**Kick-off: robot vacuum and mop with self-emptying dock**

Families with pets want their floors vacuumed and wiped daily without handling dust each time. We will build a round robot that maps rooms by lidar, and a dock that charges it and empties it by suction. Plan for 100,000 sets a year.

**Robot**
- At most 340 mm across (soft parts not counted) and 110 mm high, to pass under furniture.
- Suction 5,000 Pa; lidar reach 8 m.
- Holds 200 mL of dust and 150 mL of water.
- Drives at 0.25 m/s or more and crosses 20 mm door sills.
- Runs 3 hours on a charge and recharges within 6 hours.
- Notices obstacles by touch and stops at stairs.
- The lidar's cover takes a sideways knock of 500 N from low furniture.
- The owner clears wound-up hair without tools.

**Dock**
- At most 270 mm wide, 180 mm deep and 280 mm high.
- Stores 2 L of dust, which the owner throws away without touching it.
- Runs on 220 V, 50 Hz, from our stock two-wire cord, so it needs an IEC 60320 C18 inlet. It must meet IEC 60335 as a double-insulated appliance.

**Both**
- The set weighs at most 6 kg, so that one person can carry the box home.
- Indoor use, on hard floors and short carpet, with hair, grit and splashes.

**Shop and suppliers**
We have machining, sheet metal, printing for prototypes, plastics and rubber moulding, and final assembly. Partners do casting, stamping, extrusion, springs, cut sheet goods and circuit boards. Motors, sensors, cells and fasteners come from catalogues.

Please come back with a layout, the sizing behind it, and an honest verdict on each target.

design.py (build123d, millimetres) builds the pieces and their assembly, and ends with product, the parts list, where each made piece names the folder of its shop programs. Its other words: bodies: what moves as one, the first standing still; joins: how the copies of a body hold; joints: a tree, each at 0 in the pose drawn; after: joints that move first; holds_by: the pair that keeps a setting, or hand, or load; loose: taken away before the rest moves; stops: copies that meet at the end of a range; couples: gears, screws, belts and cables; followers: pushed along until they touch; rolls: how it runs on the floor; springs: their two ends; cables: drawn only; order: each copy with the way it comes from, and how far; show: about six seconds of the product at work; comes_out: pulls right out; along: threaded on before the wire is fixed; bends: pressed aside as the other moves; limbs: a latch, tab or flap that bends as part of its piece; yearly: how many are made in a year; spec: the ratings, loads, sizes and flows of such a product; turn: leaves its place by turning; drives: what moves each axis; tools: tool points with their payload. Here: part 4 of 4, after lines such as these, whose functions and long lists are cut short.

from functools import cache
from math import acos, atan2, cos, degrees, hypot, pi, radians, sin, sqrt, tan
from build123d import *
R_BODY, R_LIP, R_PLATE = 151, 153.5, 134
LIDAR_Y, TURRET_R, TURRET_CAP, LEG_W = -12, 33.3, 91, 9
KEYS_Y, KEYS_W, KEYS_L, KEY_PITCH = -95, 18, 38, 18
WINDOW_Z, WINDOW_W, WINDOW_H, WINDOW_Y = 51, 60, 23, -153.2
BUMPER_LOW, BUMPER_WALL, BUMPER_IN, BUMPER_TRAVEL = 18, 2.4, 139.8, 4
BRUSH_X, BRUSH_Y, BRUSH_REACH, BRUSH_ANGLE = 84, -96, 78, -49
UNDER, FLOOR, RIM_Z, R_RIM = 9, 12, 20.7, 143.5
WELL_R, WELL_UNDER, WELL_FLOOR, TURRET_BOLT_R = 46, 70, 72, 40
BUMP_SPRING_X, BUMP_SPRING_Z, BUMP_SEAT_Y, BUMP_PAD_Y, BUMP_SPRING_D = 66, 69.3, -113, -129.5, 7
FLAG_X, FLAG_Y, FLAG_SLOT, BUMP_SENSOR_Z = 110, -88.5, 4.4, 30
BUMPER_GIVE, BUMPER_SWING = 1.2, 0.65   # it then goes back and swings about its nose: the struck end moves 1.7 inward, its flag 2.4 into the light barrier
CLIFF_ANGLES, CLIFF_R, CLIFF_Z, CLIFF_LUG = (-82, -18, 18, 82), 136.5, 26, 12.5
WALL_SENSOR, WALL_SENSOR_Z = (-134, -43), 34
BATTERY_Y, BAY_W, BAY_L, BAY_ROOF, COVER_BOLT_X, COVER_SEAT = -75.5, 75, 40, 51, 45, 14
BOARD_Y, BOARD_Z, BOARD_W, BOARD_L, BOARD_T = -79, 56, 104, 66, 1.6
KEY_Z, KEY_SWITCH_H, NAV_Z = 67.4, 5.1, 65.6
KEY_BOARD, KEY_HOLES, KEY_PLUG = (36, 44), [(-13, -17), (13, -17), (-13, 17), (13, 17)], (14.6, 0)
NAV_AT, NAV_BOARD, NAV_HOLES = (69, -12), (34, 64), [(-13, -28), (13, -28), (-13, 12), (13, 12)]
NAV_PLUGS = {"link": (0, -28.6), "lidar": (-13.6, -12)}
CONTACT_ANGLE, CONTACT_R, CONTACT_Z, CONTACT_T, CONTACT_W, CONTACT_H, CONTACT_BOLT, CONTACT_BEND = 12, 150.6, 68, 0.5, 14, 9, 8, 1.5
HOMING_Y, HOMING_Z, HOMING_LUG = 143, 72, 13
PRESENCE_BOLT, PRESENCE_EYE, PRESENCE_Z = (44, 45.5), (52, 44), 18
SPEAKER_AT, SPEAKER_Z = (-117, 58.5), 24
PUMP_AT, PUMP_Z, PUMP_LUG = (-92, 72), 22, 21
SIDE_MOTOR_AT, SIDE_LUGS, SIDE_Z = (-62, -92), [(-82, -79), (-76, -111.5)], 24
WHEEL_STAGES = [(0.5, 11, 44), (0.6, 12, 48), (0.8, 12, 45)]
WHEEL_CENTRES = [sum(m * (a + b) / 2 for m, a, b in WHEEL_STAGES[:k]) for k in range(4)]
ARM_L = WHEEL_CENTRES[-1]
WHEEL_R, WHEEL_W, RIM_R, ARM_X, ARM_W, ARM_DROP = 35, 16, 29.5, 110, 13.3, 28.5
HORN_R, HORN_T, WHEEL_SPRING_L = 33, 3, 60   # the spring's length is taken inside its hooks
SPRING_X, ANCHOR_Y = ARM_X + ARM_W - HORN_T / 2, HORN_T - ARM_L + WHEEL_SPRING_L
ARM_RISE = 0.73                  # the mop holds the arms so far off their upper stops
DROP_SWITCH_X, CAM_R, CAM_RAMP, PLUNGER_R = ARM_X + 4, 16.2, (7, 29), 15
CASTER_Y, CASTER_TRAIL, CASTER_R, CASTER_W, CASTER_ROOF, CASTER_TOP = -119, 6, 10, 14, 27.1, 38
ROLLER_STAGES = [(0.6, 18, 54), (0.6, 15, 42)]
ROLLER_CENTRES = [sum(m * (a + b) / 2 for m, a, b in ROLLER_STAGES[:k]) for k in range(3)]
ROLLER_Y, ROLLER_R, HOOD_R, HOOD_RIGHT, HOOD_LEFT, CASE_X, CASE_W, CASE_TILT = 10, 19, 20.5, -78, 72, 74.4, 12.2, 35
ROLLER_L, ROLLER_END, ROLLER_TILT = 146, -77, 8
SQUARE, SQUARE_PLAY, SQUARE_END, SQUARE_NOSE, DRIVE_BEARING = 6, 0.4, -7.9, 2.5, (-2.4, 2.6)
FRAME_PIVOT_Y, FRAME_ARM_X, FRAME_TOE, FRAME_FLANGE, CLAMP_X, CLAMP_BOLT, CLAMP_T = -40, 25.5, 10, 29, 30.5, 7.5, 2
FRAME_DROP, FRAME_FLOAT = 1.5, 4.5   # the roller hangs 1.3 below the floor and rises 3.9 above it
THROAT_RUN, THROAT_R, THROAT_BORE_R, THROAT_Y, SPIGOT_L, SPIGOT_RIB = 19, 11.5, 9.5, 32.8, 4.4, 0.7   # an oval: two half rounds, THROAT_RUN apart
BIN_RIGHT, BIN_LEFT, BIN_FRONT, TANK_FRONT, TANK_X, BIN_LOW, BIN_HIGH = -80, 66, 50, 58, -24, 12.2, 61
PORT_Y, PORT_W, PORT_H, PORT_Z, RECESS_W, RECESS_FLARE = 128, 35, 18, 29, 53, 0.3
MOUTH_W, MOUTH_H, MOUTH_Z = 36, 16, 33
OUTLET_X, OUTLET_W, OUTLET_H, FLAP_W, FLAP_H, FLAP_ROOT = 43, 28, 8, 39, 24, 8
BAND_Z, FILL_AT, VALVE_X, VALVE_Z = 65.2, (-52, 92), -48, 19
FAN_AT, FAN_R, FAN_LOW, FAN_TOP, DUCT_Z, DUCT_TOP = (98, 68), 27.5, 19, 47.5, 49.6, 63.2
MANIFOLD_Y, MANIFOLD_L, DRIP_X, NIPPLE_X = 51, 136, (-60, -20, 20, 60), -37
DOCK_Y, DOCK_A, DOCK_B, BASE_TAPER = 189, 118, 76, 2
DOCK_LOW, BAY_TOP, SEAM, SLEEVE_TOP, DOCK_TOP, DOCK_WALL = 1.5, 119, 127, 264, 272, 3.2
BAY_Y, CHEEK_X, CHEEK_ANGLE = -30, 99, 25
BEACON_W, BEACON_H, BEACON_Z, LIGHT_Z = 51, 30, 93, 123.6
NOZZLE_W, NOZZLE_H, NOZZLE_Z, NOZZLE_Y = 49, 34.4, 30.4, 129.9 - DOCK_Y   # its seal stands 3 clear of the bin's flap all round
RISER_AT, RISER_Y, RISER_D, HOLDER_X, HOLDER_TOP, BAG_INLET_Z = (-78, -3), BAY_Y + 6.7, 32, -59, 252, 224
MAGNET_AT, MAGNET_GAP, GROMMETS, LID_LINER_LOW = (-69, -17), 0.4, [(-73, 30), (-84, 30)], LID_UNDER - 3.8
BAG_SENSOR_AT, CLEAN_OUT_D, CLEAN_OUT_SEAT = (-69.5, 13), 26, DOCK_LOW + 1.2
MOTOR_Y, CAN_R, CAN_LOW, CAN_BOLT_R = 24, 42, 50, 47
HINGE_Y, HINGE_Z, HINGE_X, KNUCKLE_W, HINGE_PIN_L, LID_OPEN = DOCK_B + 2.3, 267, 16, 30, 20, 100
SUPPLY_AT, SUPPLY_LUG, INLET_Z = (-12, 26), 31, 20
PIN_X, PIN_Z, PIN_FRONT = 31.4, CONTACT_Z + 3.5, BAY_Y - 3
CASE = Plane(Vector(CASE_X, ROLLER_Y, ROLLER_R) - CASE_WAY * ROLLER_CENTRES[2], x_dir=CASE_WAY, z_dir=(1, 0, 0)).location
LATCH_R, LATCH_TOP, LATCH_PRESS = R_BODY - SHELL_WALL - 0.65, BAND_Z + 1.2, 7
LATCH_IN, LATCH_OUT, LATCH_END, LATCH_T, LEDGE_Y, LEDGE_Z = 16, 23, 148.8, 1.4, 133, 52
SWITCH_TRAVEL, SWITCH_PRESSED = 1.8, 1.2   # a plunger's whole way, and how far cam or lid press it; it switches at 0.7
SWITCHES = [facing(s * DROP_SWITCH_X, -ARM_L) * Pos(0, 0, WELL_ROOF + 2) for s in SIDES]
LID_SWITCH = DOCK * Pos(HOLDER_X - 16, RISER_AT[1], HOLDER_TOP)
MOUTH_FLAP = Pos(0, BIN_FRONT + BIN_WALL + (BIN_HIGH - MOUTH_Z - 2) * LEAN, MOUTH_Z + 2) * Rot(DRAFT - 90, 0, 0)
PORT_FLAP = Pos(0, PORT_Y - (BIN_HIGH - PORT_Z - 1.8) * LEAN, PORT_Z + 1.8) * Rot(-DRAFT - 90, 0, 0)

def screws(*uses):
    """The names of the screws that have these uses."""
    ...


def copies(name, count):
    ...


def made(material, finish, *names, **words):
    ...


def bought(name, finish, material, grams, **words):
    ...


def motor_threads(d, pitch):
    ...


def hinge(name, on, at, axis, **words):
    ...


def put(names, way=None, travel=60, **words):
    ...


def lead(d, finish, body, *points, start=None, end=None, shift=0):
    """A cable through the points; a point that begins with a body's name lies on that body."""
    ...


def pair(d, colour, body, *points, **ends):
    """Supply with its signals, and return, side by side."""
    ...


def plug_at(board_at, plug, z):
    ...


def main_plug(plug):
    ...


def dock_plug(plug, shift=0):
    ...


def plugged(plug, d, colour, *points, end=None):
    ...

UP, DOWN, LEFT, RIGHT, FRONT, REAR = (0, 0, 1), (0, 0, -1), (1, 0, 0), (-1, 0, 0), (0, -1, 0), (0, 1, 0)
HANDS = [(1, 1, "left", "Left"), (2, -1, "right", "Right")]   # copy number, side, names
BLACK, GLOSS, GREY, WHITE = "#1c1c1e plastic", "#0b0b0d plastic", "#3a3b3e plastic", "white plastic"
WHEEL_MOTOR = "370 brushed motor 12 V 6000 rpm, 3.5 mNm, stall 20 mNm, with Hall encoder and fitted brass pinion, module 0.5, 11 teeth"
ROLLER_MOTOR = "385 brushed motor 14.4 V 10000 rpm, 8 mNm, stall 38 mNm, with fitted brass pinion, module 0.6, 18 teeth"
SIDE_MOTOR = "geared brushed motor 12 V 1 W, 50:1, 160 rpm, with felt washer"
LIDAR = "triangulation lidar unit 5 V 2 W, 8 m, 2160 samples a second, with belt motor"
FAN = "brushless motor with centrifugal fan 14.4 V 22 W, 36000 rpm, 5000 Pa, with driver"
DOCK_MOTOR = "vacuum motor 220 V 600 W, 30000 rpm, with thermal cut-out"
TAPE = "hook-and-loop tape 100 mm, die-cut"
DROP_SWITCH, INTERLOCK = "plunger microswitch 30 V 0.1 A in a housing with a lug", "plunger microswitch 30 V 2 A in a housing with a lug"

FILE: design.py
# joint, body, place, way out, range, switch, plunger, what presses it
PLUNGERS = [*[(f"{side} drop switch", "chassis", SWITCHES[n - 1], DOWN, [-SWITCH_TRAVEL, 0], f"Drop switch-{n}", f"Drop switch plunger-{n}", f"{Side} wheel arm-1") for n, s, side, Side in HANDS],
            ("lid switch", "dock", LID_SWITCH, UP, [SWITCH_PRESSED - SWITCH_TRAVEL, SWITCH_PRESSED], "Lid switch-1", "Lid switch plunger-1", "Dock lid-1")]


def wheel_module(n, s, side, Side):
    out, inward = (s, 0, 0), (-s, 0, 0)
    return {"group": f"{side} drive", "steps": [
        put(f"{Side} wheel arm-1"), put(f"Wheel bush-{n}", inward, 25), put([f"Gear pin-{2 * n - 1}", f"Gear pin-{2 * n}"], out, 20),
        put([f"Wheel motor-{n}", f"Wheel armature-{n}"], inward, 35), put(screws(f"{side} motor"), out, 25),
        put(f"First gear-{n}", out, 20), put(f"Axle gear-{n}", out, 35), put(f"Second gear-{n}", out, 20), put(f"Wheel arm cover-{n}", out, 10),
        put(screws(f"{side} cover"), out, 15), {"group": f"{side} tyre", "steps": [put(f"Wheel-{n}"), put(f"Tyre-{n}", inward, 25)]},
        put(f"@{side} tyre", inward, 45), put(screws(f"{side} wheel"), inward, 45)]}


product = {
    "name": "Lidar robot vacuum and mop with auto-empty dock",
    "yearly": 100000,
    "pieces": {
        **made("ABS", BLACK, "Chassis", "Upper shell", "Top plate", "Bumper strip", "Battery cover", "Left wheel arm", "Right wheel arm", "Wheel",
               "Left wheel housing", "Right wheel housing", "Roller frame", "Roller guard", "Roller gear case", "Roller gear cover", "Throat plate", "Fan duct", "Duct lid",
               "Manifold", "Mop plate"),
        **made("ABS", "#2b2b2d plastic", "Bumper", "Bezel", "Dock sleeve"),
        **made("ABS", GREY, "Dock lid", "Lid liner"),
        **made("PC", "#2e2f33 plastic", "Bin", "Bin top", "Bin lid"),
        **made("ABS V0", "#232325 plastic", "Dock base", "Bag liner", "Riser", "Bag holder"),
        **made("PC-ABS", BLACK, "Turret cap"),

        **made("PC", GLOSS, "Front window", "Dock panel", "Beacon window"),
        **made("PP V0", GREY, "Motor can"),
        **made("acetal (POM)", WHITE, "First gear", "Axle gear", "Roller drive gear", "Pivot clamp", "Bearing cap"),
        **made("PA6", "#e4dcc4 plastic", "Second gear", "Roller idler"),
        **made("PA6", BLACK, "Wheel arm cover", "Caster fork", "Caster wheel"),
        **made("PA6-GF30", BLACK, "Roller core"),   # it bears the sleeve's cure
        **made("TPU", BLACK, "Side brush"),
        **made("TPE", "black rubber", "Tyre"),
        **made("silicone", "black rubber", "Key pad", "Fill plug", "Bellows"),
        **made("rubber NR", "dark grey rubber", "Roller sleeve", "Fan mount", "Upper motor cup", "Lower motor cup"),
        **made("rubber EPDM", "black rubber", "Lid seal", "Filter seal", "Clean-out plug", "Mouth flap", "Emptying flap", "Scraper"),
        **made("foam", "dark grey foam", "Duct seal", "Ring seal", "Mouth seal", "Outlet seal", "Muffler", "Nozzle seal", "Motor filter"),
        **made("felt", "grey felt", "Mop pad"),
        **made("spring steel", "steel", "Wheel spring", "Bumper spring"),
        **made("phosphor bronze", "nickel", "Charging contact"),
        **made("cold-heading steel C10C", "zinc steel", "Caster stem"),
        **made("FR4", "green", "Main board", "Navigation board", "Key board", "Dock board"),
        "Battery": bought("Li-ion pack 14.4 V 2600 mAh, four 18650 cells, with protection board and thermistor", "blue plastic", "steel", 200),
        "Battery connector": bought("three-way spring blade battery connector 10 A", BLACK, "PBT-GF30", 1.5),
        "Wheel motor": bought(WHEEL_MOTOR, "steel", "steel", 42, threads=motor_threads(3, 0.5)),
        "Wheel armature": bought(WHEEL_MOTOR, "copper", "steel", 18.8),
        "Wheel bush": bought("sintered bronze bush 8 x 12 x 10", "bronze", "sintered bronze", 4),
        "Roller motor": bought(ROLLER_MOTOR, "steel", "steel", 55, threads=motor_threads(2.5, 0.45)),
        "Roller armature": bought(ROLLER_MOTOR, "copper", "steel", 30),
        "Roller bearing outer ring": {"bought": "BEARING 688"},
        "Roller bearing inner ring": {"bought": "BEARING 688"},
        "Side gearmotor": bought(SIDE_MOTOR, WHITE, "steel", 52),
        "Side gearmotor output": bought(SIDE_MOTOR, WHITE, "acetal (POM)", 3),
        "Tuft": bought("nylon bristle tuft, 0.2 mm filaments", BLACK, "PA6", 0.2, flexible=True),
        "Lidar": bought(LIDAR, BLACK, "ABS", 110),
        "Lidar rotor": bought(LIDAR, GLOSS, "ABS", 60),
        "Fan": bought(FAN, BLACK, "PA6-GF30", 105),
        "Fan rotor": bought(FAN, GREY, "PA6-GF30", 30),
        "Pump": bought("diaphragm water pump 5 V 0.5 W, 60 mL a minute", WHITE, "PP", 22),
        "Tank valve": bought("self-closing tank outlet valve, 4 mm, in an ABS body", WHITE, "ABS", 0.5),
        "Water coupling": bought("push-in water coupling with lip seal, 4 mm", WHITE, "acetal (POM)", 1.5),
        "HEPA filter": bought("pleated HEPA filter 78 x 53 x 8 with foam edge", "white", "foam", 9),
        "Mesh": bought("nylon mesh prefilter 78 x 53 in a TPE frame", GREY, "TPE", 4),
        "Hook tape": bought(TAPE, BLACK, "fabric", 5),
        "Loop tape": bought(TAPE, BLACK, "fabric", 5),
        "Cliff sensor": bought("infrared cliff sensor 3.3 V", GLOSS, "PC", 3),
        "Bump sensor": bought("slotted photo-interrupter 3.3 V", BLACK, "PC", 1),
        "Obstacle sensor": bought("line laser obstacle sensor 3.3 V with infrared receiver", GLOSS, "PC", 20),
        "Wall sensor": bought("infrared wall sensor 3.3 V", GLOSS, "PC", 2),
        "Presence sensor": bought("twin reflective infrared sensor 3.3 V", GLOSS, "PC", 2),
        "Homing receiver": bought("twin 38 kHz infrared receiver 3.3 V", GLOSS, "PC", 2),
        "Drop switch": bought(DROP_SWITCH, BLACK, "PBT-GF30", 1),
        "Drop switch plunger": bought(DROP_SWITCH, WHITE, "acetal (POM)", 0.05),
        "Speaker": bought("speaker 28 mm, 8 ohm 1 W", "steel", "steel", 9),
        "Dock motor": bought(DOCK_MOTOR, "zinc steel", "steel", 560),
        "Dock motor rotor": bought(DOCK_MOTOR, "aluminium", "steel", 260),
        "Supply": bought("enclosed AC-DC supply 220 V to 19 V 1 A, class II, fused", BLACK, "PBT-GF30", 75),
        "Mains inlet": bought("IEC 60320 C18 snap-in inlet 250 V 10 A", BLACK, "PBT-GF30", 10),
        "Grommet": bought("sealing grommet for a 6 mm hole", "black rubber", "rubber", 0.3),
        "Magnet": {"bought": "MAGNET 8x2"},
        "Contact pin": bought("sprung charging contact 24 V 2 A", "nickel", "brass C360", 5),
        "Beacon": bought("infrared homing beacon 5 V, three beams", GLOSS, "PC", 6),
        "Lid switch": bought(INTERLOCK, BLACK, "PBT-GF30", 1),
        "Lid switch plunger": bought(INTERLOCK, WHITE, "acetal (POM)", 0.05),
        "Bag sensor": bought("reflective infrared sensor 3.3 V", GLOSS, "PC", 1),
        "Bag": bought("nonwoven dust bag 2 L with closing collar", "white", "fabric", 22),
        "Status light": {"bought": "LED 3", "finish": WHITE},
        "Foot": bought("self-adhesive rubber foot 10 x 1.5", "black rubber", "rubber", 0.2),
        "Gear pin": {"bought": "ISO2338 2x14"},
        "Caster axle": bought("knurled steel pin 2 x 20, knurl 2.5 long", "steel", "steel", 0.5),
        "Idler pin": {"bought": "ISO2338 2x12"},
        "Hinge pin": bought("knurled steel pin 2 x 20, knurl 8 long", "steel", "steel", 0.5),
        "Caster clip": {"bought": "DIN6799 3.2"},
        "Screw ST2.9x9.5": {"bought": "TAPPING 2.9x9.5"},
        "Screw ST2.2x6.5": {"bought": "TAPPING 2.2x6.5"},
        "Screw ST2.2x9.5": {"bought": "TAPPING 2.2x9.5"},
        "Screw M3x5": {"bought": "ISO7045 M3x5"},   # the motors' screws come with a patch of thread lock
        "Screw M2.5x5": {"bought": "ISO7045 M2.5x5"},
    },
    "bodies": {
        "chassis": ["Chassis-1"],
        **{body: names for n, s, side, Side in HANDS for body, names in {
            f"{side} arm": [f"{Side} wheel arm-1", f"Wheel arm cover-{n}", f"Wheel motor-{n}", f"Wheel bush-{n}", f"Gear pin-{2 * n - 1}", f"Gear pin-{2 * n}", *screws(f"{side} cover", f"{side} motor")],
            f"{side} wheel": [f"Wheel-{n}", f"Tyre-{n}", f"Axle gear-{n}", *screws(f"{side} wheel")],
            f"{side} second gear": [f"Second gear-{n}"], f"{side} first gear": [f"First gear-{n}"],
            f"{side} armature": [f"Wheel armature-{n}"], f"{side} drop switch": [f"Drop switch plunger-{n}"]}.items()},
        "caster swivel": ["Caster fork-1", "Caster axle-1", "Caster stem-1", "Caster clip-1"],
        "caster wheel": ["Caster wheel-1"],
        "roller frame": ["Roller frame-1", "Roller guard-1", "Scraper-1", "Roller gear case-1", "Roller gear cover-1", "Roller motor-1", "Idler pin-1", "Bearing cap-1",
                         "Roller bearing inner ring-1", "Roller bearing outer ring-2", *screws("case", "case cover", "roller motor")],
        "roller": ["Roller core-1", "Roller sleeve-1", "Roller bearing outer ring-1", "Roller drive gear-1", "Roller bearing inner ring-2"],
        "roller idler": ["Roller idler-1"],
        "roller armature": ["Roller armature-1"],
        "side brush": ["Side gearmotor output-1", "Side brush-1", *copies("Tuft", 3)],
        "lidar": ["Lidar rotor-1"],
        "fan": ["Fan rotor-1"],
        "bumper": ["Bumper-1", "Bumper strip-1", "Bezel-1", "Front window-1", *screws("strip")],
        "bin": ["Bin-1", "Bin top-1", "Bin lid-1", "Filter seal-1", "HEPA filter-1", "Mesh-1", "Fill plug-1", "Mouth flap-1", "Emptying flap-1", "Outlet seal-1", "Tank valve-1"],
        "dock": ["Dock base-1", "Dock panel-1", "Beacon window-1", "Dock sleeve-1", "Bag liner-1", "Riser-1", "Bag holder-1", "Bag-1", "Motor can-1", "Upper motor cup-1", "Lower motor cup-1",
                 "Dock motor-1", "Motor filter-1", "Dock board-1", "Supply-1", "Mains inlet-1", "Beacon-1", "Status light-1", "Lid switch-1", *copies("Hinge pin", 2), *copies("Nozzle seal", 2),
                 "Ring seal-2", "Ring seal-3", "Clean-out plug-1", "Bag sensor-1", "Magnet-2", *copies("Grommet", 2), *copies("Contact pin", 2), *copies("Foot", 4),
                 *screws("dock floor", "can", "liner", "beacon", "lid switch", "bag sensor")],
        "dock lid": ["Dock lid-1", "Lid liner-1", "Lid seal-1", "Magnet-1"],
        "lid switch": ["Lid switch plunger-1"],
        "dock motor": ["Dock motor rotor-1"],
    },
    "joins": [
        ["Top plate-1", "Upper shell-1", "snap"], ["Bezel-1", "Bumper-1", "weld"], ["Front window-1", "Bezel-1", "glue"], ["Speaker-1", "Chassis-1", "glue"],
        ["Battery connector-1", "Chassis-1", "glue"],
        *[join for n, s, side, Side in HANDS for join in ([f"Wheel bush-{n}", f"{Side} wheel arm-1", "press"], [f"Tyre-{n}", f"Wheel-{n}", "overmould"])],
        ["Caster stem-1", "Caster fork-1", "press"], ["Caster axle-1", "Caster fork-1", "press"], ["Caster clip-1", "Caster stem-1", "snap"],
        ["Roller guard-1", "Roller frame-1", "snap"], ["Scraper-1", "Roller guard-1", "glue"],
        ["Roller bearing outer ring-2", "Roller gear case-1", "press"], ["Roller bearing inner ring-2", "Roller drive gear-1", "press"],
        ["Roller sleeve-1", "Roller core-1", "overmould"], ["Roller bearing outer ring-1", "Roller core-1", "press"],
        ["Roller bearing inner ring-1", "Bearing cap-1", "press"], ["Bellows-1", "Throat plate-1", "snap"], ["Mouth seal-1", "Throat plate-1", "glue"],
        ["Side brush-1", "Side gearmotor output-1", "snap"], *[["Side brush-1", tuft_, "overmould"] for tuft_ in copies("Tuft", 3)],
        ["Fan mount-1", "Chassis-1", "press"], ["Fan-1", "Fan mount-1", "press"], ["Ring seal-1", "Fan-1", "glue"], ["Muffler-1", "Fan-1", "glue"],
        ["Duct lid-1", "Fan duct-1", "weld"], ["Duct seal-1", "Fan duct-1", "glue"],
        ["Bin top-1", "Bin-1", "weld"], ["HEPA filter-1", "Bin lid-1", "press"], ["Mesh-1", "Bin lid-1", "press"], ["Fill plug-1", "Bin top-1", "press"],
        ["Filter seal-1", "Bin lid-1", "glue"], ["Filter seal-1", "Bin top-1", "snap"],
        *[[name, "Bin-1", "glue"] for name in ("Mouth flap-1", "Emptying flap-1", "Outlet seal-1", "Tank valve-1")],
        ["Manifold-1", "Chassis-1", "weld"], ["Mop plate-1", "Chassis-1", "snap"], ["Hook tape-1", "Mop plate-1", "glue"], ["Loop tape-1", "Mop pad-1", "sew"],
        ["Dock panel-1", "Dock base-1", "glue"], ["Beacon window-1", "Dock base-1", "glue"], ["Riser-1", "Dock base-1", "weld"], ["Bag holder-1", "Bag liner-1", "weld"],
        ["Nozzle seal-1", "Dock base-1", "glue"], ["Nozzle seal-2", "Riser-1", "glue"], ["Lid liner-1", "Dock lid-1", "weld"], ["Lid seal-1", "Dock lid-1", "glue"], ["Mains inlet-1", "Dock base-1", "snap"],
        ["Ring seal-2", "Bag holder-1", "glue"], ["Ring seal-3", "Bag liner-1", "glue"], ["Clean-out plug-1", "Dock base-1", "press"], ["Magnet-1", "Lid liner-1", "glue"], ["Magnet-2", "Bag holder-1", "glue"],
        ["Status light-1", "Dock base-1", "glue"], ["Motor filter-1", "Bag liner-1", "press"], ["Bag-1", "Bag liner-1", "rests"],
        ["Upper motor cup-1", "Dock motor-1", "press"], ["Lower motor cup-1", "Dock motor-1", "press"], ["Lower motor cup-1", "Motor can-1", "press"],
        *[[pin, "Bag liner-1", "press"] for pin in copies("Hinge pin", 2)], *[[pin, "Dock base-1", "glue"] for pin in copies("Contact pin", 2)],
        *[[foot, "Dock base-1", "glue"] for foot in copies("Foot", 4)], *[[grommet, "Bag liner-1", "press"] for grommet in copies("Grommet", 2)],
    ],
    "joints": [
        *[joint for n, s, side, Side in HANDS for joint in (
            hinge(f"{side} arm", "chassis", (s * (ARM_X - 10), -ARM_L, WHEEL_R), RIGHT, range=[-ARM_RISE, ARM_DROP], lifted=True),
            *[hinge(f"{side} {name}", f"{side} arm", (s * (ARM_X + x), at - ARM_L, WHEEL_R), LEFT)
              for name, at, x in zip(("armature", "first gear", "second gear", "wheel"), WHEEL_CENTRES, (-10, 7, 7, -3))])],
        hinge("caster swivel", "chassis", (0, CASTER_Y, 32), UP),
        hinge("caster wheel", "caster swivel", (0, CASTER_Y + CASTER_TRAIL, CASTER_R), LEFT),
        hinge("roller frame", "chassis", (0, FRAME_PIVOT_Y, ROLLER_R), LEFT, range=[-FRAME_DROP, FRAME_FLOAT], lifted=True, holds_by="load"),   # the floor carries it
        hinge("roller", "roller frame", (0, ROLLER_Y, ROLLER_R), LEFT),
        hinge("roller idler", "roller frame", (CASE * Pos(ROLLER_CENTRES[1], 0, 7)).position, LEFT),
        hinge("roller armature", "roller frame", (CASE * Pos(0, 0, -10)).position, LEFT),
        hinge("side brush", "chassis", (-BRUSH_X, BRUSH_Y, 15), UP),
        hinge("lidar", "chassis", (0, LIDAR_Y, WELL_UNDER), UP),
        hinge("fan", "chassis", (*FAN_AT, 28), UP),
        {"name": "bumper", "type": "turn-slide", "on": "chassis", "moves": "bumper", "at": [0, -R_BODY, WINDOW_Z], "axis": REAR, "about": UP,
         "range": {"slide": [0, BUMPER_TRAVEL], "turn": [-BUMPER_SWING, BUMPER_SWING]}, "after": {"bumper.slide": BUMPER_GIVE}},
        # the dock is no part of the robot and stands free on the floor; this slide is the gap that opens as the robot drives off
        {"name": "dock", "type": "slide", "on": "chassis", "moves": "dock", "at": [0, DOCK_Y, NOZZLE_Z], "axis": REAR, "range": [0, 400], "loose": True},
        {"name": "bin", "type": "slide", "on": "chassis", "moves": "bin", "at": [0, 90, 35], "axis": REAR, "range": [0, 115], "comes_out": True,
         "after": {"dock": 300, "bin latch": LATCH_PRESS}, "holds_by": ["Bin top-1", "Upper shell-1"]},
        hinge("dock lid", "dock", (0, DOCK_Y + HINGE_Y, HINGE_Z), RIGHT, range=[0, LID_OPEN], holds_by="hand"),   # two magnets hold it shut, its weight holds it open
        hinge("dock motor", "dock", (0, DOCK_Y + MOTOR_Y, 80), UP),
        *[{"name": name, "type": "slide", "on": on, "moves": name, "at": list((place * Pos(0, 0, 3)).position), "axis": way, "range": travel}
          for name, on, place, way, travel, *_ in PLUNGERS],
    ],
    "followers": [{"joint": name, "between": [plunger, presser], "toward": 1} for name, *_, plunger, presser in PLUNGERS],
    "limbs": [
        {"name": "bin latch", "of": "Bin top-1", "box": [[-LATCH_OUT - 1, PORT_Y + 1, LEDGE_Z - 1], [LATCH_OUT + 1, R_BODY + 1, BAND_Z + 2]], "at": [0, PORT_Y + 1, BIN_HIGH + 2 - LATCH_T / 2], "axis": RIGHT, "range": [0, LATCH_PRESS]},
        *[{"name": name.lower(), "of": f"{name}-1", "box": [[-FLAP_W, -FLAP_ROOT, -1], [FLAP_W, FLAP_H, 3]], "at": list((place * Pos(0, -FLAP_ROOT, 0)).position), "axis": LEFT, "range": [0, 60]}
          for name, place in (("Mouth flap", MOUTH_FLAP), ("Emptying flap", PORT_FLAP))]],
    # the bellows' front cuff is snapped on the frame's spigot and moves with it, while the fold rolls
    "bends": [["Bellows-1", "Roller frame-1"], ["Lid seal-1", "Bag liner-1"]],
    "stops": [
        *[{"joint": f"{side} arm", "at": at, "between": [f"{Side} wheel arm-1", f"{Side} wheel housing-1"]} for n, s, side, Side in HANDS for at in (-ARM_RISE, ARM_DROP)],
        *[{"joint": "roller frame", "at": at, "between": ["Roller frame-1", "Chassis-1"]} for at in (-FRAME_DROP, FRAME_FLOAT)],
        *[{"joint": "bumper.slide", "at": at, "between": ["Bumper-1", "Upper shell-1"]} for at in (0, BUMPER_TRAVEL)],
        {"joint": "bin", "at": 0, "between": ["Bin-1", "Chassis-1"]},
        *[{"joint": name, "at": at, "between": [plunger, case]} for name, *_, travel, case, plunger, presser in PLUNGERS for at in travel],
        {"joint": "dock lid", "at": LID_OPEN, "between": ["Dock lid-1", "Bag liner-1"]},
    ],
    "couples": [
        *[{"follows": f"{side} {fast}", "drive": f"{side} {slow}", "ratio": -stage[2] / stage[1], "between": [f"{pinion}-{n}", f"{wheel}-{n}"]}
          for n, s, side, Side in HANDS for stage, fast, slow, pinion, wheel in zip(
              WHEEL_STAGES[::-1], ("second gear", "first gear", "armature"), ("wheel", "second gear", "first gear"),
              ("Second gear", "First gear", "Wheel armature"), ("Axle gear", "Second gear", "First gear"))],
        {"follows": "roller idler", "drive": "roller", "ratio": -ROLLER_STAGES[1][2] / ROLLER_STAGES[1][1], "between": ["Roller idler-1", "Roller drive gear-1"]},
        {"follows": "roller armature", "drive": "roller idler", "ratio": -ROLLER_STAGES[0][2] / ROLLER_STAGES[0][1], "between": ["Roller armature-1", "Roller idler-1"]},
    ],
    "springs": [
        *[{"copy": f"Wheel spring-{n}", "from": [f"{side} arm", [s * SPRING_X, HORN_T - ARM_L, WHEEL_R + HORN_R]],
           "to": ["chassis", [s * SPRING_X, ANCHOR_Y, WHEEL_R + HORN_R]]} for n, s, side, Side in HANDS],
        *[{"copy": f"Bumper spring-{n}", "from": ["chassis", [s * BUMP_SPRING_X, BUMP_SEAT_Y, BUMP_SPRING_Z]], "to": ["bumper", [s * BUMP_SPRING_X, BUMP_PAD_Y, BUMP_SPRING_Z]]} for n, s, side, Side in HANDS],
    ],
    "rolls": {"along": FRONT, "wheels": [["left wheel", "Tyre-1"], ["right wheel", "Tyre-2"], ["caster wheel", "Caster wheel-1"]]},
    "drives": [
        *[{"joint": f"{side} wheel", "by": [f"Wheel motor-{n}", f"Wheel armature-{n}"], "rated": 0.15, "peak": 0.8, "speed": 510, "brake": False} for n, s, side, Side in HANDS],
        {"joint": "roller", "by": ["Roller motor-1", "Roller armature-1"], "rated": 0.055, "peak": 0.25, "speed": 7100, "brake": False},
        {"joint": "side brush", "by": ["Side gearmotor-1", "Side gearmotor output-1"], "rated": 0.03, "peak": 0.12, "speed": 960, "brake": False},
        {"joint": "lidar", "by": ["Lidar-1", "Lidar rotor-1"], "rated": 0.004, "peak": 0.01, "speed": 2160, "brake": False},
        {"joint": "fan", "by": ["Fan-1", "Fan rotor-1"], "rated": 0.004, "peak": 0.008, "speed": 216000, "brake": False},
        {"joint": "dock motor", "by": ["Dock motor-1", "Dock motor rotor-1"], "rated": 0.12, "peak": 0.3, "speed": 180000, "brake": False},
    ],
    "tools": [{"on": "Bin-1", "at": [-20, 90, 35], "payload_kg": 0.3}],   # a full tank and bin; with them the robot leans on its mop, or without that on its skids
    # Rails. Battery, 14.4 V, 8.2 A with every motor stalled, behind the main board's 10 A fuse and power latch, which the power key sets and the controller holds:
    # the wheel bridges (limited to 1.2 A each), the roller's switch (3 A stalled) and the side brush's (0.5 A), each with a shunt that shows a jam, and the blower
    # (1.5 A, its own driver), each on its own plug. 5 V, 2 A from the main board's step-down converter, fed by battery or dock: pump, speaker amplifier,
    # and by the link cable the navigation board, which feeds the lidar. 3.3 V, 0.3 A from the main board's regulator: controller, wheel encoders and drop
    # switches (in the wheel cables), cliff, bump and wall sensors (left and right sensor cables), obstacle sensor, presence sensor, homing receiver and key board.
    # Charge, 19 V, 0.6 A: dock supply, dock board, contact pins, rear contacts, the main board's charger chip, battery. Mains, 220 V, 2.7 A: inlet, fused supply,
    # and through the dock board's fuse and 16 A relay the dock motor; the lid switch lies in the relay coil's circuit, and the bag sensor has an input.
    # There are no brakes and no stop button: the keys, drop switches and cliff sensors stop the drives through the controller.
    # The leads to the upper shell and to the dock's chamber have service loops, so that they are plugged in before those are lowered.
    "cables": [
        # the battery's plug enters from the side; plus, thermistor, minus
        *[lead(d, colour, "chassis", tuple(Vector(main_plug("battery")) + (9, s * 4, 0)), (58, BOARD_Y - 1 + s * 4, 61.6), *[(x, BATTERY_Y + s * 2.8 + y, z) for x, y, z in (
            (64, -6, 60), (67, -7, 55), (63, -7, 49.5), (53, -3, 48), (41.6, 0, 48))], start=LEFT, end=RIGHT) for s, d, colour in ((-1, 1.8, "red rubber"), (0, 1, "white rubber"), (1, 1.8, "black rubber"))],
        *[cable for n, s, side, Side in HANDS for cable in (
            *plugged(f"{side} wheel", 1.6, "red", (s * 52, -62, 68.5), (s * 59, -58, 62), (s * 60, -55, 48), (s * 64, -ARM_L, 38), (f"{side} arm", s * (ARM_X - 37), -ARM_L, WHEEL_R), end=(s, 0, 0)),
            *plugged(f"{side} wheel", 1, "yellow", (s * 54, -61, 67), (s * 74, -59, 63), (s * 96, -66, 62), (s * 109, -68, 61.5), (s * DROP_SWITCH_X, -ARM_L - 6.4, 61), end=REAR),
            *plugged(f"{side} sensors", 1, "white", (s * 52, -94, 68), (s * 62, -104, 66), (s * 78, -106, 58), (s * 96, -94, 44), (s * (FLAG_X - 4.5), FLAG_Y + 4, BUMP_SENSOR_Z + 3)),
            *plugged(f"{side} sensors", 1, "white", (s * 51, -96, 68), (s * 56, -104, 65), (s * 55, -112, 58), (s * 50, -121, 44), (s * 43, -129, CLIFF_Z + 5), end=DOWN),
            *plugged(f"{side} sensors", 1, "white", (s * 54, -92, 68), (s * 80, -90, 64), (s * 112, -80, 60), (s * 124, -73.5, 61), (s * 131.5, -54, 62), (s * 134, -34, 52), (s * 135, -21, CLIFF_Z + 5), end=DOWN))],
        *plugged("right sensors", 1, "white", (-54, -89, 68), (-80, -86, 65), (-112, -77, 63), (-128, -66, 62), (-132, -55, 55), (WALL_SENSOR[0] + 2, WALL_SENSOR[1] - 9, WALL_SENSOR_Z + 10), end=DOWN),
        *plugged("roller", 1.4, "red", (39, -50, 67.5), (44, -44, 62), (38, -36, 58), (26, -29, 50), (27, -22, 42), ("roller frame", 34.4, -21.7, 41.2), end=LEFT),
        *plugged("fan", 1.4, "red", (31, -52, 67.8), (42, -46, 66), (46, -30, 62), (50, -2, 59), (60, 16, 50), (68, 28, 44), (76, 38, 38), (80.5, 44, 33), (82, 46.5, 31)),
        *plugged("link", 1.2, "blue", (20, -54, 67.8), (36, -57, 68), (54, -59, 69), (68, -63, 66), (73, -75, 58), (73, -80, 44), (77, -82, 30), (85, -80, 31), (85, -77, 46), (82, -72, 62),
                 (74, -61, NAV_Z + 3), (69, -52, NAV_Z + 3), plug_at(NAV_AT, NAV_PLUGS["link"], NAV_Z + 3), end=REAR),
        *pair(1.2, "blue", "chassis", plug_at(NAV_AT, NAV_PLUGS["lidar"], NAV_Z + 3), (49, -24, 68), (43, -22, 66.5), (31.5, -20, 65), start=RIGHT),
        *plugged("keys", 1, "white", (31, -107, 67.5), (40, -104, 68), (52, -102, 67), (59, -99, 60), (62, -97, 42), (68, -95, 29), (78, -92, 30), (80, -90, 44), (73, -93, 60), (60, -97, 69.5),
                 (40, -96, 70.4), (30, -95, 70.4), plug_at((0, KEYS_Y), KEY_PLUG, KEY_Z + 3), end=RIGHT),
        *plugged("presence", 1, "white", (-35, -49, 66.6), (-38, -44, 67.5), (-39.5, -39, 62), (-35, -35, 54), (-20, -30, 53), (14, -10, 55), (44, 10, 53), (53, 23, 46), (53, 36, 38), (*PRESENCE_EYE, PRESENCE_Z + 1.6), end=DOWN),
        *plugged("obstacle", 1, "white", (-25, -111.5, 67), (-21, -119, 64), (-15, -125, 57), (-14, -128, 55)),
        *plugged("side brush", 1.1, "red", (-51, -80, 67), (-58, -86, 65), (-62, -91, 58), (*SIDE_MOTOR_AT, SIDE_Z + 30), end=DOWN),
        *plugged("pump", 1.1, "red", (-21, -53, 67.8), (-42, -50, 67.8), (-68, -34, 64), (-78, 10, 60), (-86, 40, 50), (-101, 66, 38), (-102, 88, 28), (-95, 89, 25)),
        *plugged("speaker", 1, "red", (-29, -51, 66.5), (-46, -45, 65), (-71, -30, 62), (-81, 10, 57), (-88, 39, 48), (-104, 48, 36), (-110, 52, SPEAKER_Z + 2)),
        *[lead(1.6, colour, "chassis", main_plug("charge"), (-13, -53, 66.6), (-30, -55, 67.6), (-47, -51, 69.5), (-66, -30, 70), (-70, 20, 70), (-66, 100, 69), (-47, 126, 68.5), *path, start=UP, shift=shift)
          for path, colour, shift in (([(-33, 133, 68.5), (-28.7, 135.4, CONTACT_Z)], "red rubber", -0.5), ([(-16, 129, 70), (16, 129, 70), (28.7, 135.4, CONTACT_Z - 0.5)], "black rubber", 0.5))],
        *plugged("homing", 1, "white", (-3, -55, 66.4), (-24, -58.5, 67.6), (-45, -56, 71), (-63, -30, 71.5), (-66, 20, 71.5), (-30, 110, 70.5), (-6, 132, 70), (-3, HOMING_Y - 3.5, 70)),
        # silicone hoses: tank coupling to pump, pump to the manifold's nipple
        lead(3.4, "clear", "chassis", (VALVE_X, 48.5, VALVE_Z + 11), (-54, 48.5, 40), (-72, 51, 42), (-86, 57, 43), (PUMP_AT[0] + 3, PUMP_AT[1] - 11, PUMP_Z + 12), start=UP, end=DOWN),
        lead(3.4, "clear", "chassis", (PUMP_AT[0] - 3, PUMP_AT[1] - 11, PUMP_Z + 12), (-91, 56, 47), (-74, 52, 52), (-44, 51, 48), (NIPPLE_X, MANIFOLD_Y, 34), (NIPPLE_X, MANIFOLD_Y, 20), start=UP, end=DOWN),
        # dock: line and neutral to the supply, line through fuse and relay to the motor, neutral to the motor
        *[lead(2, colour, "dock", (x, 54, INLET_Z - 2), (x, 47, INLET_Z - 2), (x, 40, INLET_Z - 2)) for x, colour in ((-7, "blue rubber"), (7, "brown rubber"))],
        lead(2.2, "brown rubber", "dock", (8, 54, INLET_Z + 1), (17, 46, 22), (36, 38, 30), (52, 32, 40), (58.5, 30, 33), dock_plug("mains", -4), end=DOWN),
        lead(2.2, "brown rubber", "dock", dock_plug("mains", 4), (68, 29.5, 33), (84, 26, 47), (98, 14, 70), (94, -4, 100), (76, -10, 108), (62, 0, 90), (58, 10, 60), (50, 18, 41), (38, 23, 36), (30, MOTOR_Y, 40),
             (28, MOTOR_Y, 47), (27, MOTOR_Y, CAN_LOW + 12), start=UP, end=UP),
        lead(2.2, "blue rubber", "dock", (-8, 54, INLET_Z + 1), (-18, 47, 22), (-40, 45, 22), (-52, 35, 27), (-74, 30, 42), (-96, 28, 60), (-100, 24, 84), (-88, 19, 96), (-66, 19, 80), (-54, 21, 52), (-44, MOTOR_Y, 38),
             (-32, MOTOR_Y, 38), (-28, MOTOR_Y, 47), (-27, MOTOR_Y, CAN_LOW + 12), end=UP),
        *pair(1.4, "red", "dock", (14, 18, 24), (26, 12, 28), (37, 10, 27), dock_plug("supply"), end=DOWN),
        *[lead(1.6, colour, "dock", dock_plug("contacts"), (50, -14, 40), *path, start=UP, end=FRONT) for path, colour in (
            ([(44, -10, 61), (PIN_X + 3, -9.5, 70), (PIN_X, BAY_Y + 14, PIN_Z)], "red rubber"),
            ([(36, -18, 54), (0, -22, 58), (-32, -15, 59), (-PIN_X - 4, -9.5, 68), (-PIN_X, BAY_Y + 14, PIN_Z)], "black rubber"))],
        *pair(1, "blue", "dock", dock_plug("beacon"), (60, -14, 50), (48, -20, 82), (19, BAY_Y + 6, BEACON_Z), start=UP, end=RIGHT),
        *pair(1, "white", "dock", dock_plug("beacon"), (62, -13, 60), (50, -17, 112), (43, -22, 125), (32, -36, 126), (10, -56, 124.5), (0, DOCK_WALL + 5 - DOCK_B, LIGHT_Z), start=UP, end=FRONT),
        *[cable for plug, colour, (x, y), low, path, end in (
            ("lid", "yellow", GROMMETS[0], 53, [(HOLDER_X - 14, 27, 242), (HOLDER_X - 15, 16, 256), (HOLDER_X - 16, RISER_AT[1] + 6.4, HOLDER_TOP + 3)], FRONT),
            ("bag", "white", GROMMETS[1], 57, [(-74, 30, 236), (-65, 27, 253), (BAG_SENSOR_AT[0] + 6, BAG_SENSOR_AT[1] + 5, HOLDER_TOP + 4)], FRONT))
          for cable in pair(1.1, colour, "dock", dock_plug(plug), (72, -16, low - 10), (36, -21, low), (0, -22.5, low), (-40, -18, low + 3), (-54, 10, low + 17), *[(x, y, z) for z in (110, 124, 140, 156)], *path, start=UP, end=end)],
    ],
    "order": [
        put("Chassis-1"), put("Manifold-1", DOWN, 20),
        {"group": "caster", "steps": [put("Caster fork-1"), put("Caster stem-1", DOWN, 40), put("Caster wheel-1", DOWN, 25), put("Caster axle-1", RIGHT, 30)]},
        put("@caster", DOWN, 45), put("Caster clip-1", path=[[0, -8, 0], [0, 0, 50]]),
        put([*copies("Cliff sensor", 4), *copies("Bump sensor", 2), "Obstacle sensor-1", "Wall sensor-1", "Presence sensor-1", "Speaker-1", "Pump-1", "Water coupling-1", "Battery connector-1"], UP, 70),
        put(screws("sensors", "water"), UP, 70),
        *[step for hand in HANDS for step in (wheel_module(*hand), put(f"@{hand[2]} drive", UP, 80), put(f"{hand[3]} wheel housing-1", UP, 50))],
        put(screws("housings"), UP, 60), put(copies("Wheel spring", 2), UP, 30), *[put([f"Drop switch-{n}", f"Drop switch plunger-{n}"], UP, 30) for n in (1, 2)], put(screws("switches"), UP, 30),
        {"group": "roller module", "steps": [
            put("Roller frame-1"), put("Bellows-1", REAR, 20), put("Throat plate-1", REAR, 20), put("Mouth seal-1", REAR, 10),
            {"group": "roller drive", "steps": [put("Roller gear case-1"), put(["Roller bearing outer ring-2", "Roller bearing inner ring-2"], LEFT, 20), put("Idler pin-1", LEFT, 20),
                                                put(["Roller motor-1", "Roller armature-1"], RIGHT, 25), put(screws("roller motor"), LEFT, 20)]},
            put("@roller drive", LEFT, 50), put(screws("case"), LEFT, 25), put("Roller drive gear-1", LEFT, 30), put("Roller idler-1", LEFT, 20), put("Roller gear cover-1", LEFT, 15), put(screws("case cover"), LEFT, 15)]},
        put("@roller module", UP, 80), put(copies("Pivot clamp", 2), UP, 60), put(screws("clamps"), UP, 60),
        put(["Side gearmotor-1", "Side gearmotor output-1"], UP, 80), put(screws("side motor"), UP, 60),
        put("Fan mount-1", UP, 60),
        {"group": "blower", "steps": [put(["Fan-1", "Fan rotor-1"]), put("Ring seal-1", UP, 10), put("Muffler-1", LEFT, 10)]}, put("@blower", UP, 60),
        {"group": "duct", "steps": [put("Fan duct-1"), put("Duct lid-1", UP, 10), put("Duct seal-1", REAR, 10)]}, put("@duct", UP, 40), put(screws("duct"), UP, 40),
        put("Main board-1", UP, 30), put(screws("board"), UP, 30), put(copies("Bumper spring", 2), UP, 20),
        {"group": "top", "steps": [
            put("Upper shell-1"), put(["Lidar-1", "Lidar rotor-1"], DOWN, 80), put("Turret cap-1", UP, 35), put(screws("turret"), UP, 35), put("Key pad-1", UP, 20),
            put(["Key board-1", "Navigation board-1", "Homing receiver-1", *copies("Charging contact", 2)], DOWN, 65), put(screws("upper"), DOWN, 65), put("Top plate-1", UP, 35)]},
        put("@top", UP, 70), put(screws("shell"), DOWN, 65),
        {"group": "bumper", "steps": [put("Bezel-1"), put("Front window-1", REAR, 20), put("Bumper-1", REAR, 30)]},
        put("@bumper", UP, 90), put("Bumper strip-1", DOWN, 25), put(screws("strip"), DOWN, 30),
        put("Battery-1", DOWN, 60), put("Battery cover-1", DOWN, 20), put(screws("battery"), DOWN, 25),
        # roller and guard go in from below, as the owner refits them: on to the drive's square at a slant, then swung up
        {"group": "roller", "steps": [put("Roller core-1"), put("Roller sleeve-1", LEFT, 160),
                                      put(["Roller bearing outer ring-1", "Roller bearing inner ring-1"], RIGHT, 15), put("Bearing cap-1", RIGHT, 15)]},
        put("@roller", turn={"at": [CASE_X + SQUARE_END + 1.25, ROLLER_Y, ROLLER_R], "axis": FRONT, "angle": ROLLER_TILT},
            path=[list(Vector(-6, 0, 0).rotate(Axis.Y, -ROLLER_TILT)), [0, 0, -45]]),
        {"group": "guard", "steps": [put("Roller guard-1"), put("Scraper-1", DOWN, 15)]}, put("@guard", DOWN, 30),
        {"group": "side brush", "steps": [put(copies("Tuft", 3)), put("Side brush-1", in_place="poured")]}, put("@side brush", DOWN, 15),   # injected round its tufts
        {"group": "bin", "steps": [
            put("Bin-1"), put("Mouth flap-1", path=[[0, 5, 0], [0, 0, 50]]), put("Emptying flap-1", REAR, 30), put("Outlet seal-1", path=[[0, 5, 0], [0, 0, 20]]),
            put("Tank valve-1", FRONT, 30), put("Bin top-1", UP, 20), put("Fill plug-1", UP, 15),
            {"group": "filter", "steps": [put("Bin lid-1"), put("Filter seal-1", DOWN, 25), put("HEPA filter-1", DOWN, 20), put("Mesh-1", DOWN, 10)]}, put("@filter", UP, 30)]},
        put("@bin", REAR, 120),
        {"group": "mop", "steps": [put("Mop plate-1"), put(["Hook tape-1", "Loop tape-1"], DOWN, 10), put("Mop pad-1", DOWN, 10)]}, put("@mop", DOWN, 20),

        {"group": "dock", "steps": [
            put("Dock base-1"), put([*copies("Foot", 4), "Clean-out plug-1"], DOWN, 10), put(["Dock panel-1", "Beacon window-1", "Nozzle seal-1"], FRONT, 60), put("Mains inlet-1", REAR, 30),
            {"group": "riser", "steps": [put("Riser-1"), put("Nozzle seal-2", FRONT, 10)]}, put("@riser", UP, 135),
            put(["Dock board-1", "Supply-1"], UP, 130), put(screws("dock floor"), UP, 130),
            put(copies("Contact pin", 2), FRONT, 80), put("Status light-1", path=[[0, 8, 0], [0, 0, 20]]), put("Beacon-1", UP, 50), put(screws("beacon"), UP, 20),
            {"group": "chamber", "steps": [
                put("Motor can-1"), put("Lower motor cup-1", UP, 90), put(["Dock motor-1", "Dock motor rotor-1"], UP, 90), put("Upper motor cup-1", UP, 20),
                put("Bag liner-1", UP, 20), put(screws("can"), UP, 150), put(["Ring seal-3", *copies("Grommet", 2)], DOWN, 15),
                {"group": "holder", "steps": [put("Bag holder-1"), put("Ring seal-2", LEFT, 10), put("Magnet-2", UP, 10)]}, put("@holder", UP, 140),
                put(["Lid switch-1", "Lid switch plunger-1", "Bag sensor-1"], UP, 20), put(screws("lid switch", "bag sensor"), UP, 20), put("Motor filter-1", UP, 140), put("Dock sleeve-1", DOWN, 220)]},
            put("@chamber", UP, 85), put(screws("liner"), UP, 150), put("Bag-1", UP, 140),
            {"group": "lid", "steps": [put("Dock lid-1"), put("Lid liner-1", DOWN, 15), put(["Lid seal-1", "Magnet-1"], DOWN, 15)]},
            put("@lid", UP, 20), put("Hinge pin-1", LEFT, 45), put("Hinge pin-2", RIGHT, 45)]},
        put("@dock", REAR, 80),
    ],
    "show": [
        {"move": {"dock motor": 1440, "emptying flap": 60, "lidar": 360}, "seconds": 0.6, "steady": True},
        {"move": {"dock motor": 1800, "emptying flap": 0, "mouth flap": 60, "fan": 360}, "seconds": 0.2},
        {"move": {"roll": 300, "dock": 300, "lidar": 1440, "roller": 1440, "side brush": 1080, "fan": 2160, "roller frame": 3}, "seconds": 2.4},
        {"move": {"bumper.slide": BUMPER_TRAVEL, "lidar": 1620, "roller": 1620, "side brush": 1200, "fan": 2520}, "seconds": 0.4, "steady": True},
        {"move": {"roll": 0, "dock": 0, "bumper.slide": 0, "lidar": 2520, "roller": 2520, "side brush": 1800, "fan": 3960, "roller frame": 0}, "seconds": 2},
        {"move": {"dock lid": LID_OPEN, "mouth flap": 0}, "seconds": 1},
    ],
    "spec": {"grams": 5480, "size": [None, None, DOCK_TOP], "volts": 220, "watts": 620, "run_hours": 3, "flows": [
        {"of": "air", "bar": 0.05, "in": [0, THROAT_Y - 2, MOUTH_Z], "out": [0, BIN_FRONT + 1, MOUTH_Z], "bore": 14},
        {"of": "air", "bar": 0.2, "in": [0, DOCK_Y + NOZZLE_Y + 3, NOZZLE_Z], "out": [HOLDER_X - 1, DOCK_Y + RISER_AT[1], BAG_INLET_Z], "bore": 18},
        {"of": "water", "bar": 0.1, "in": [NIPPLE_X, MANIFOLD_Y, 19], "out": [DRIP_X[-1], MANIFOLD_Y, UNDER - 2.4], "bore": 1}]},
}
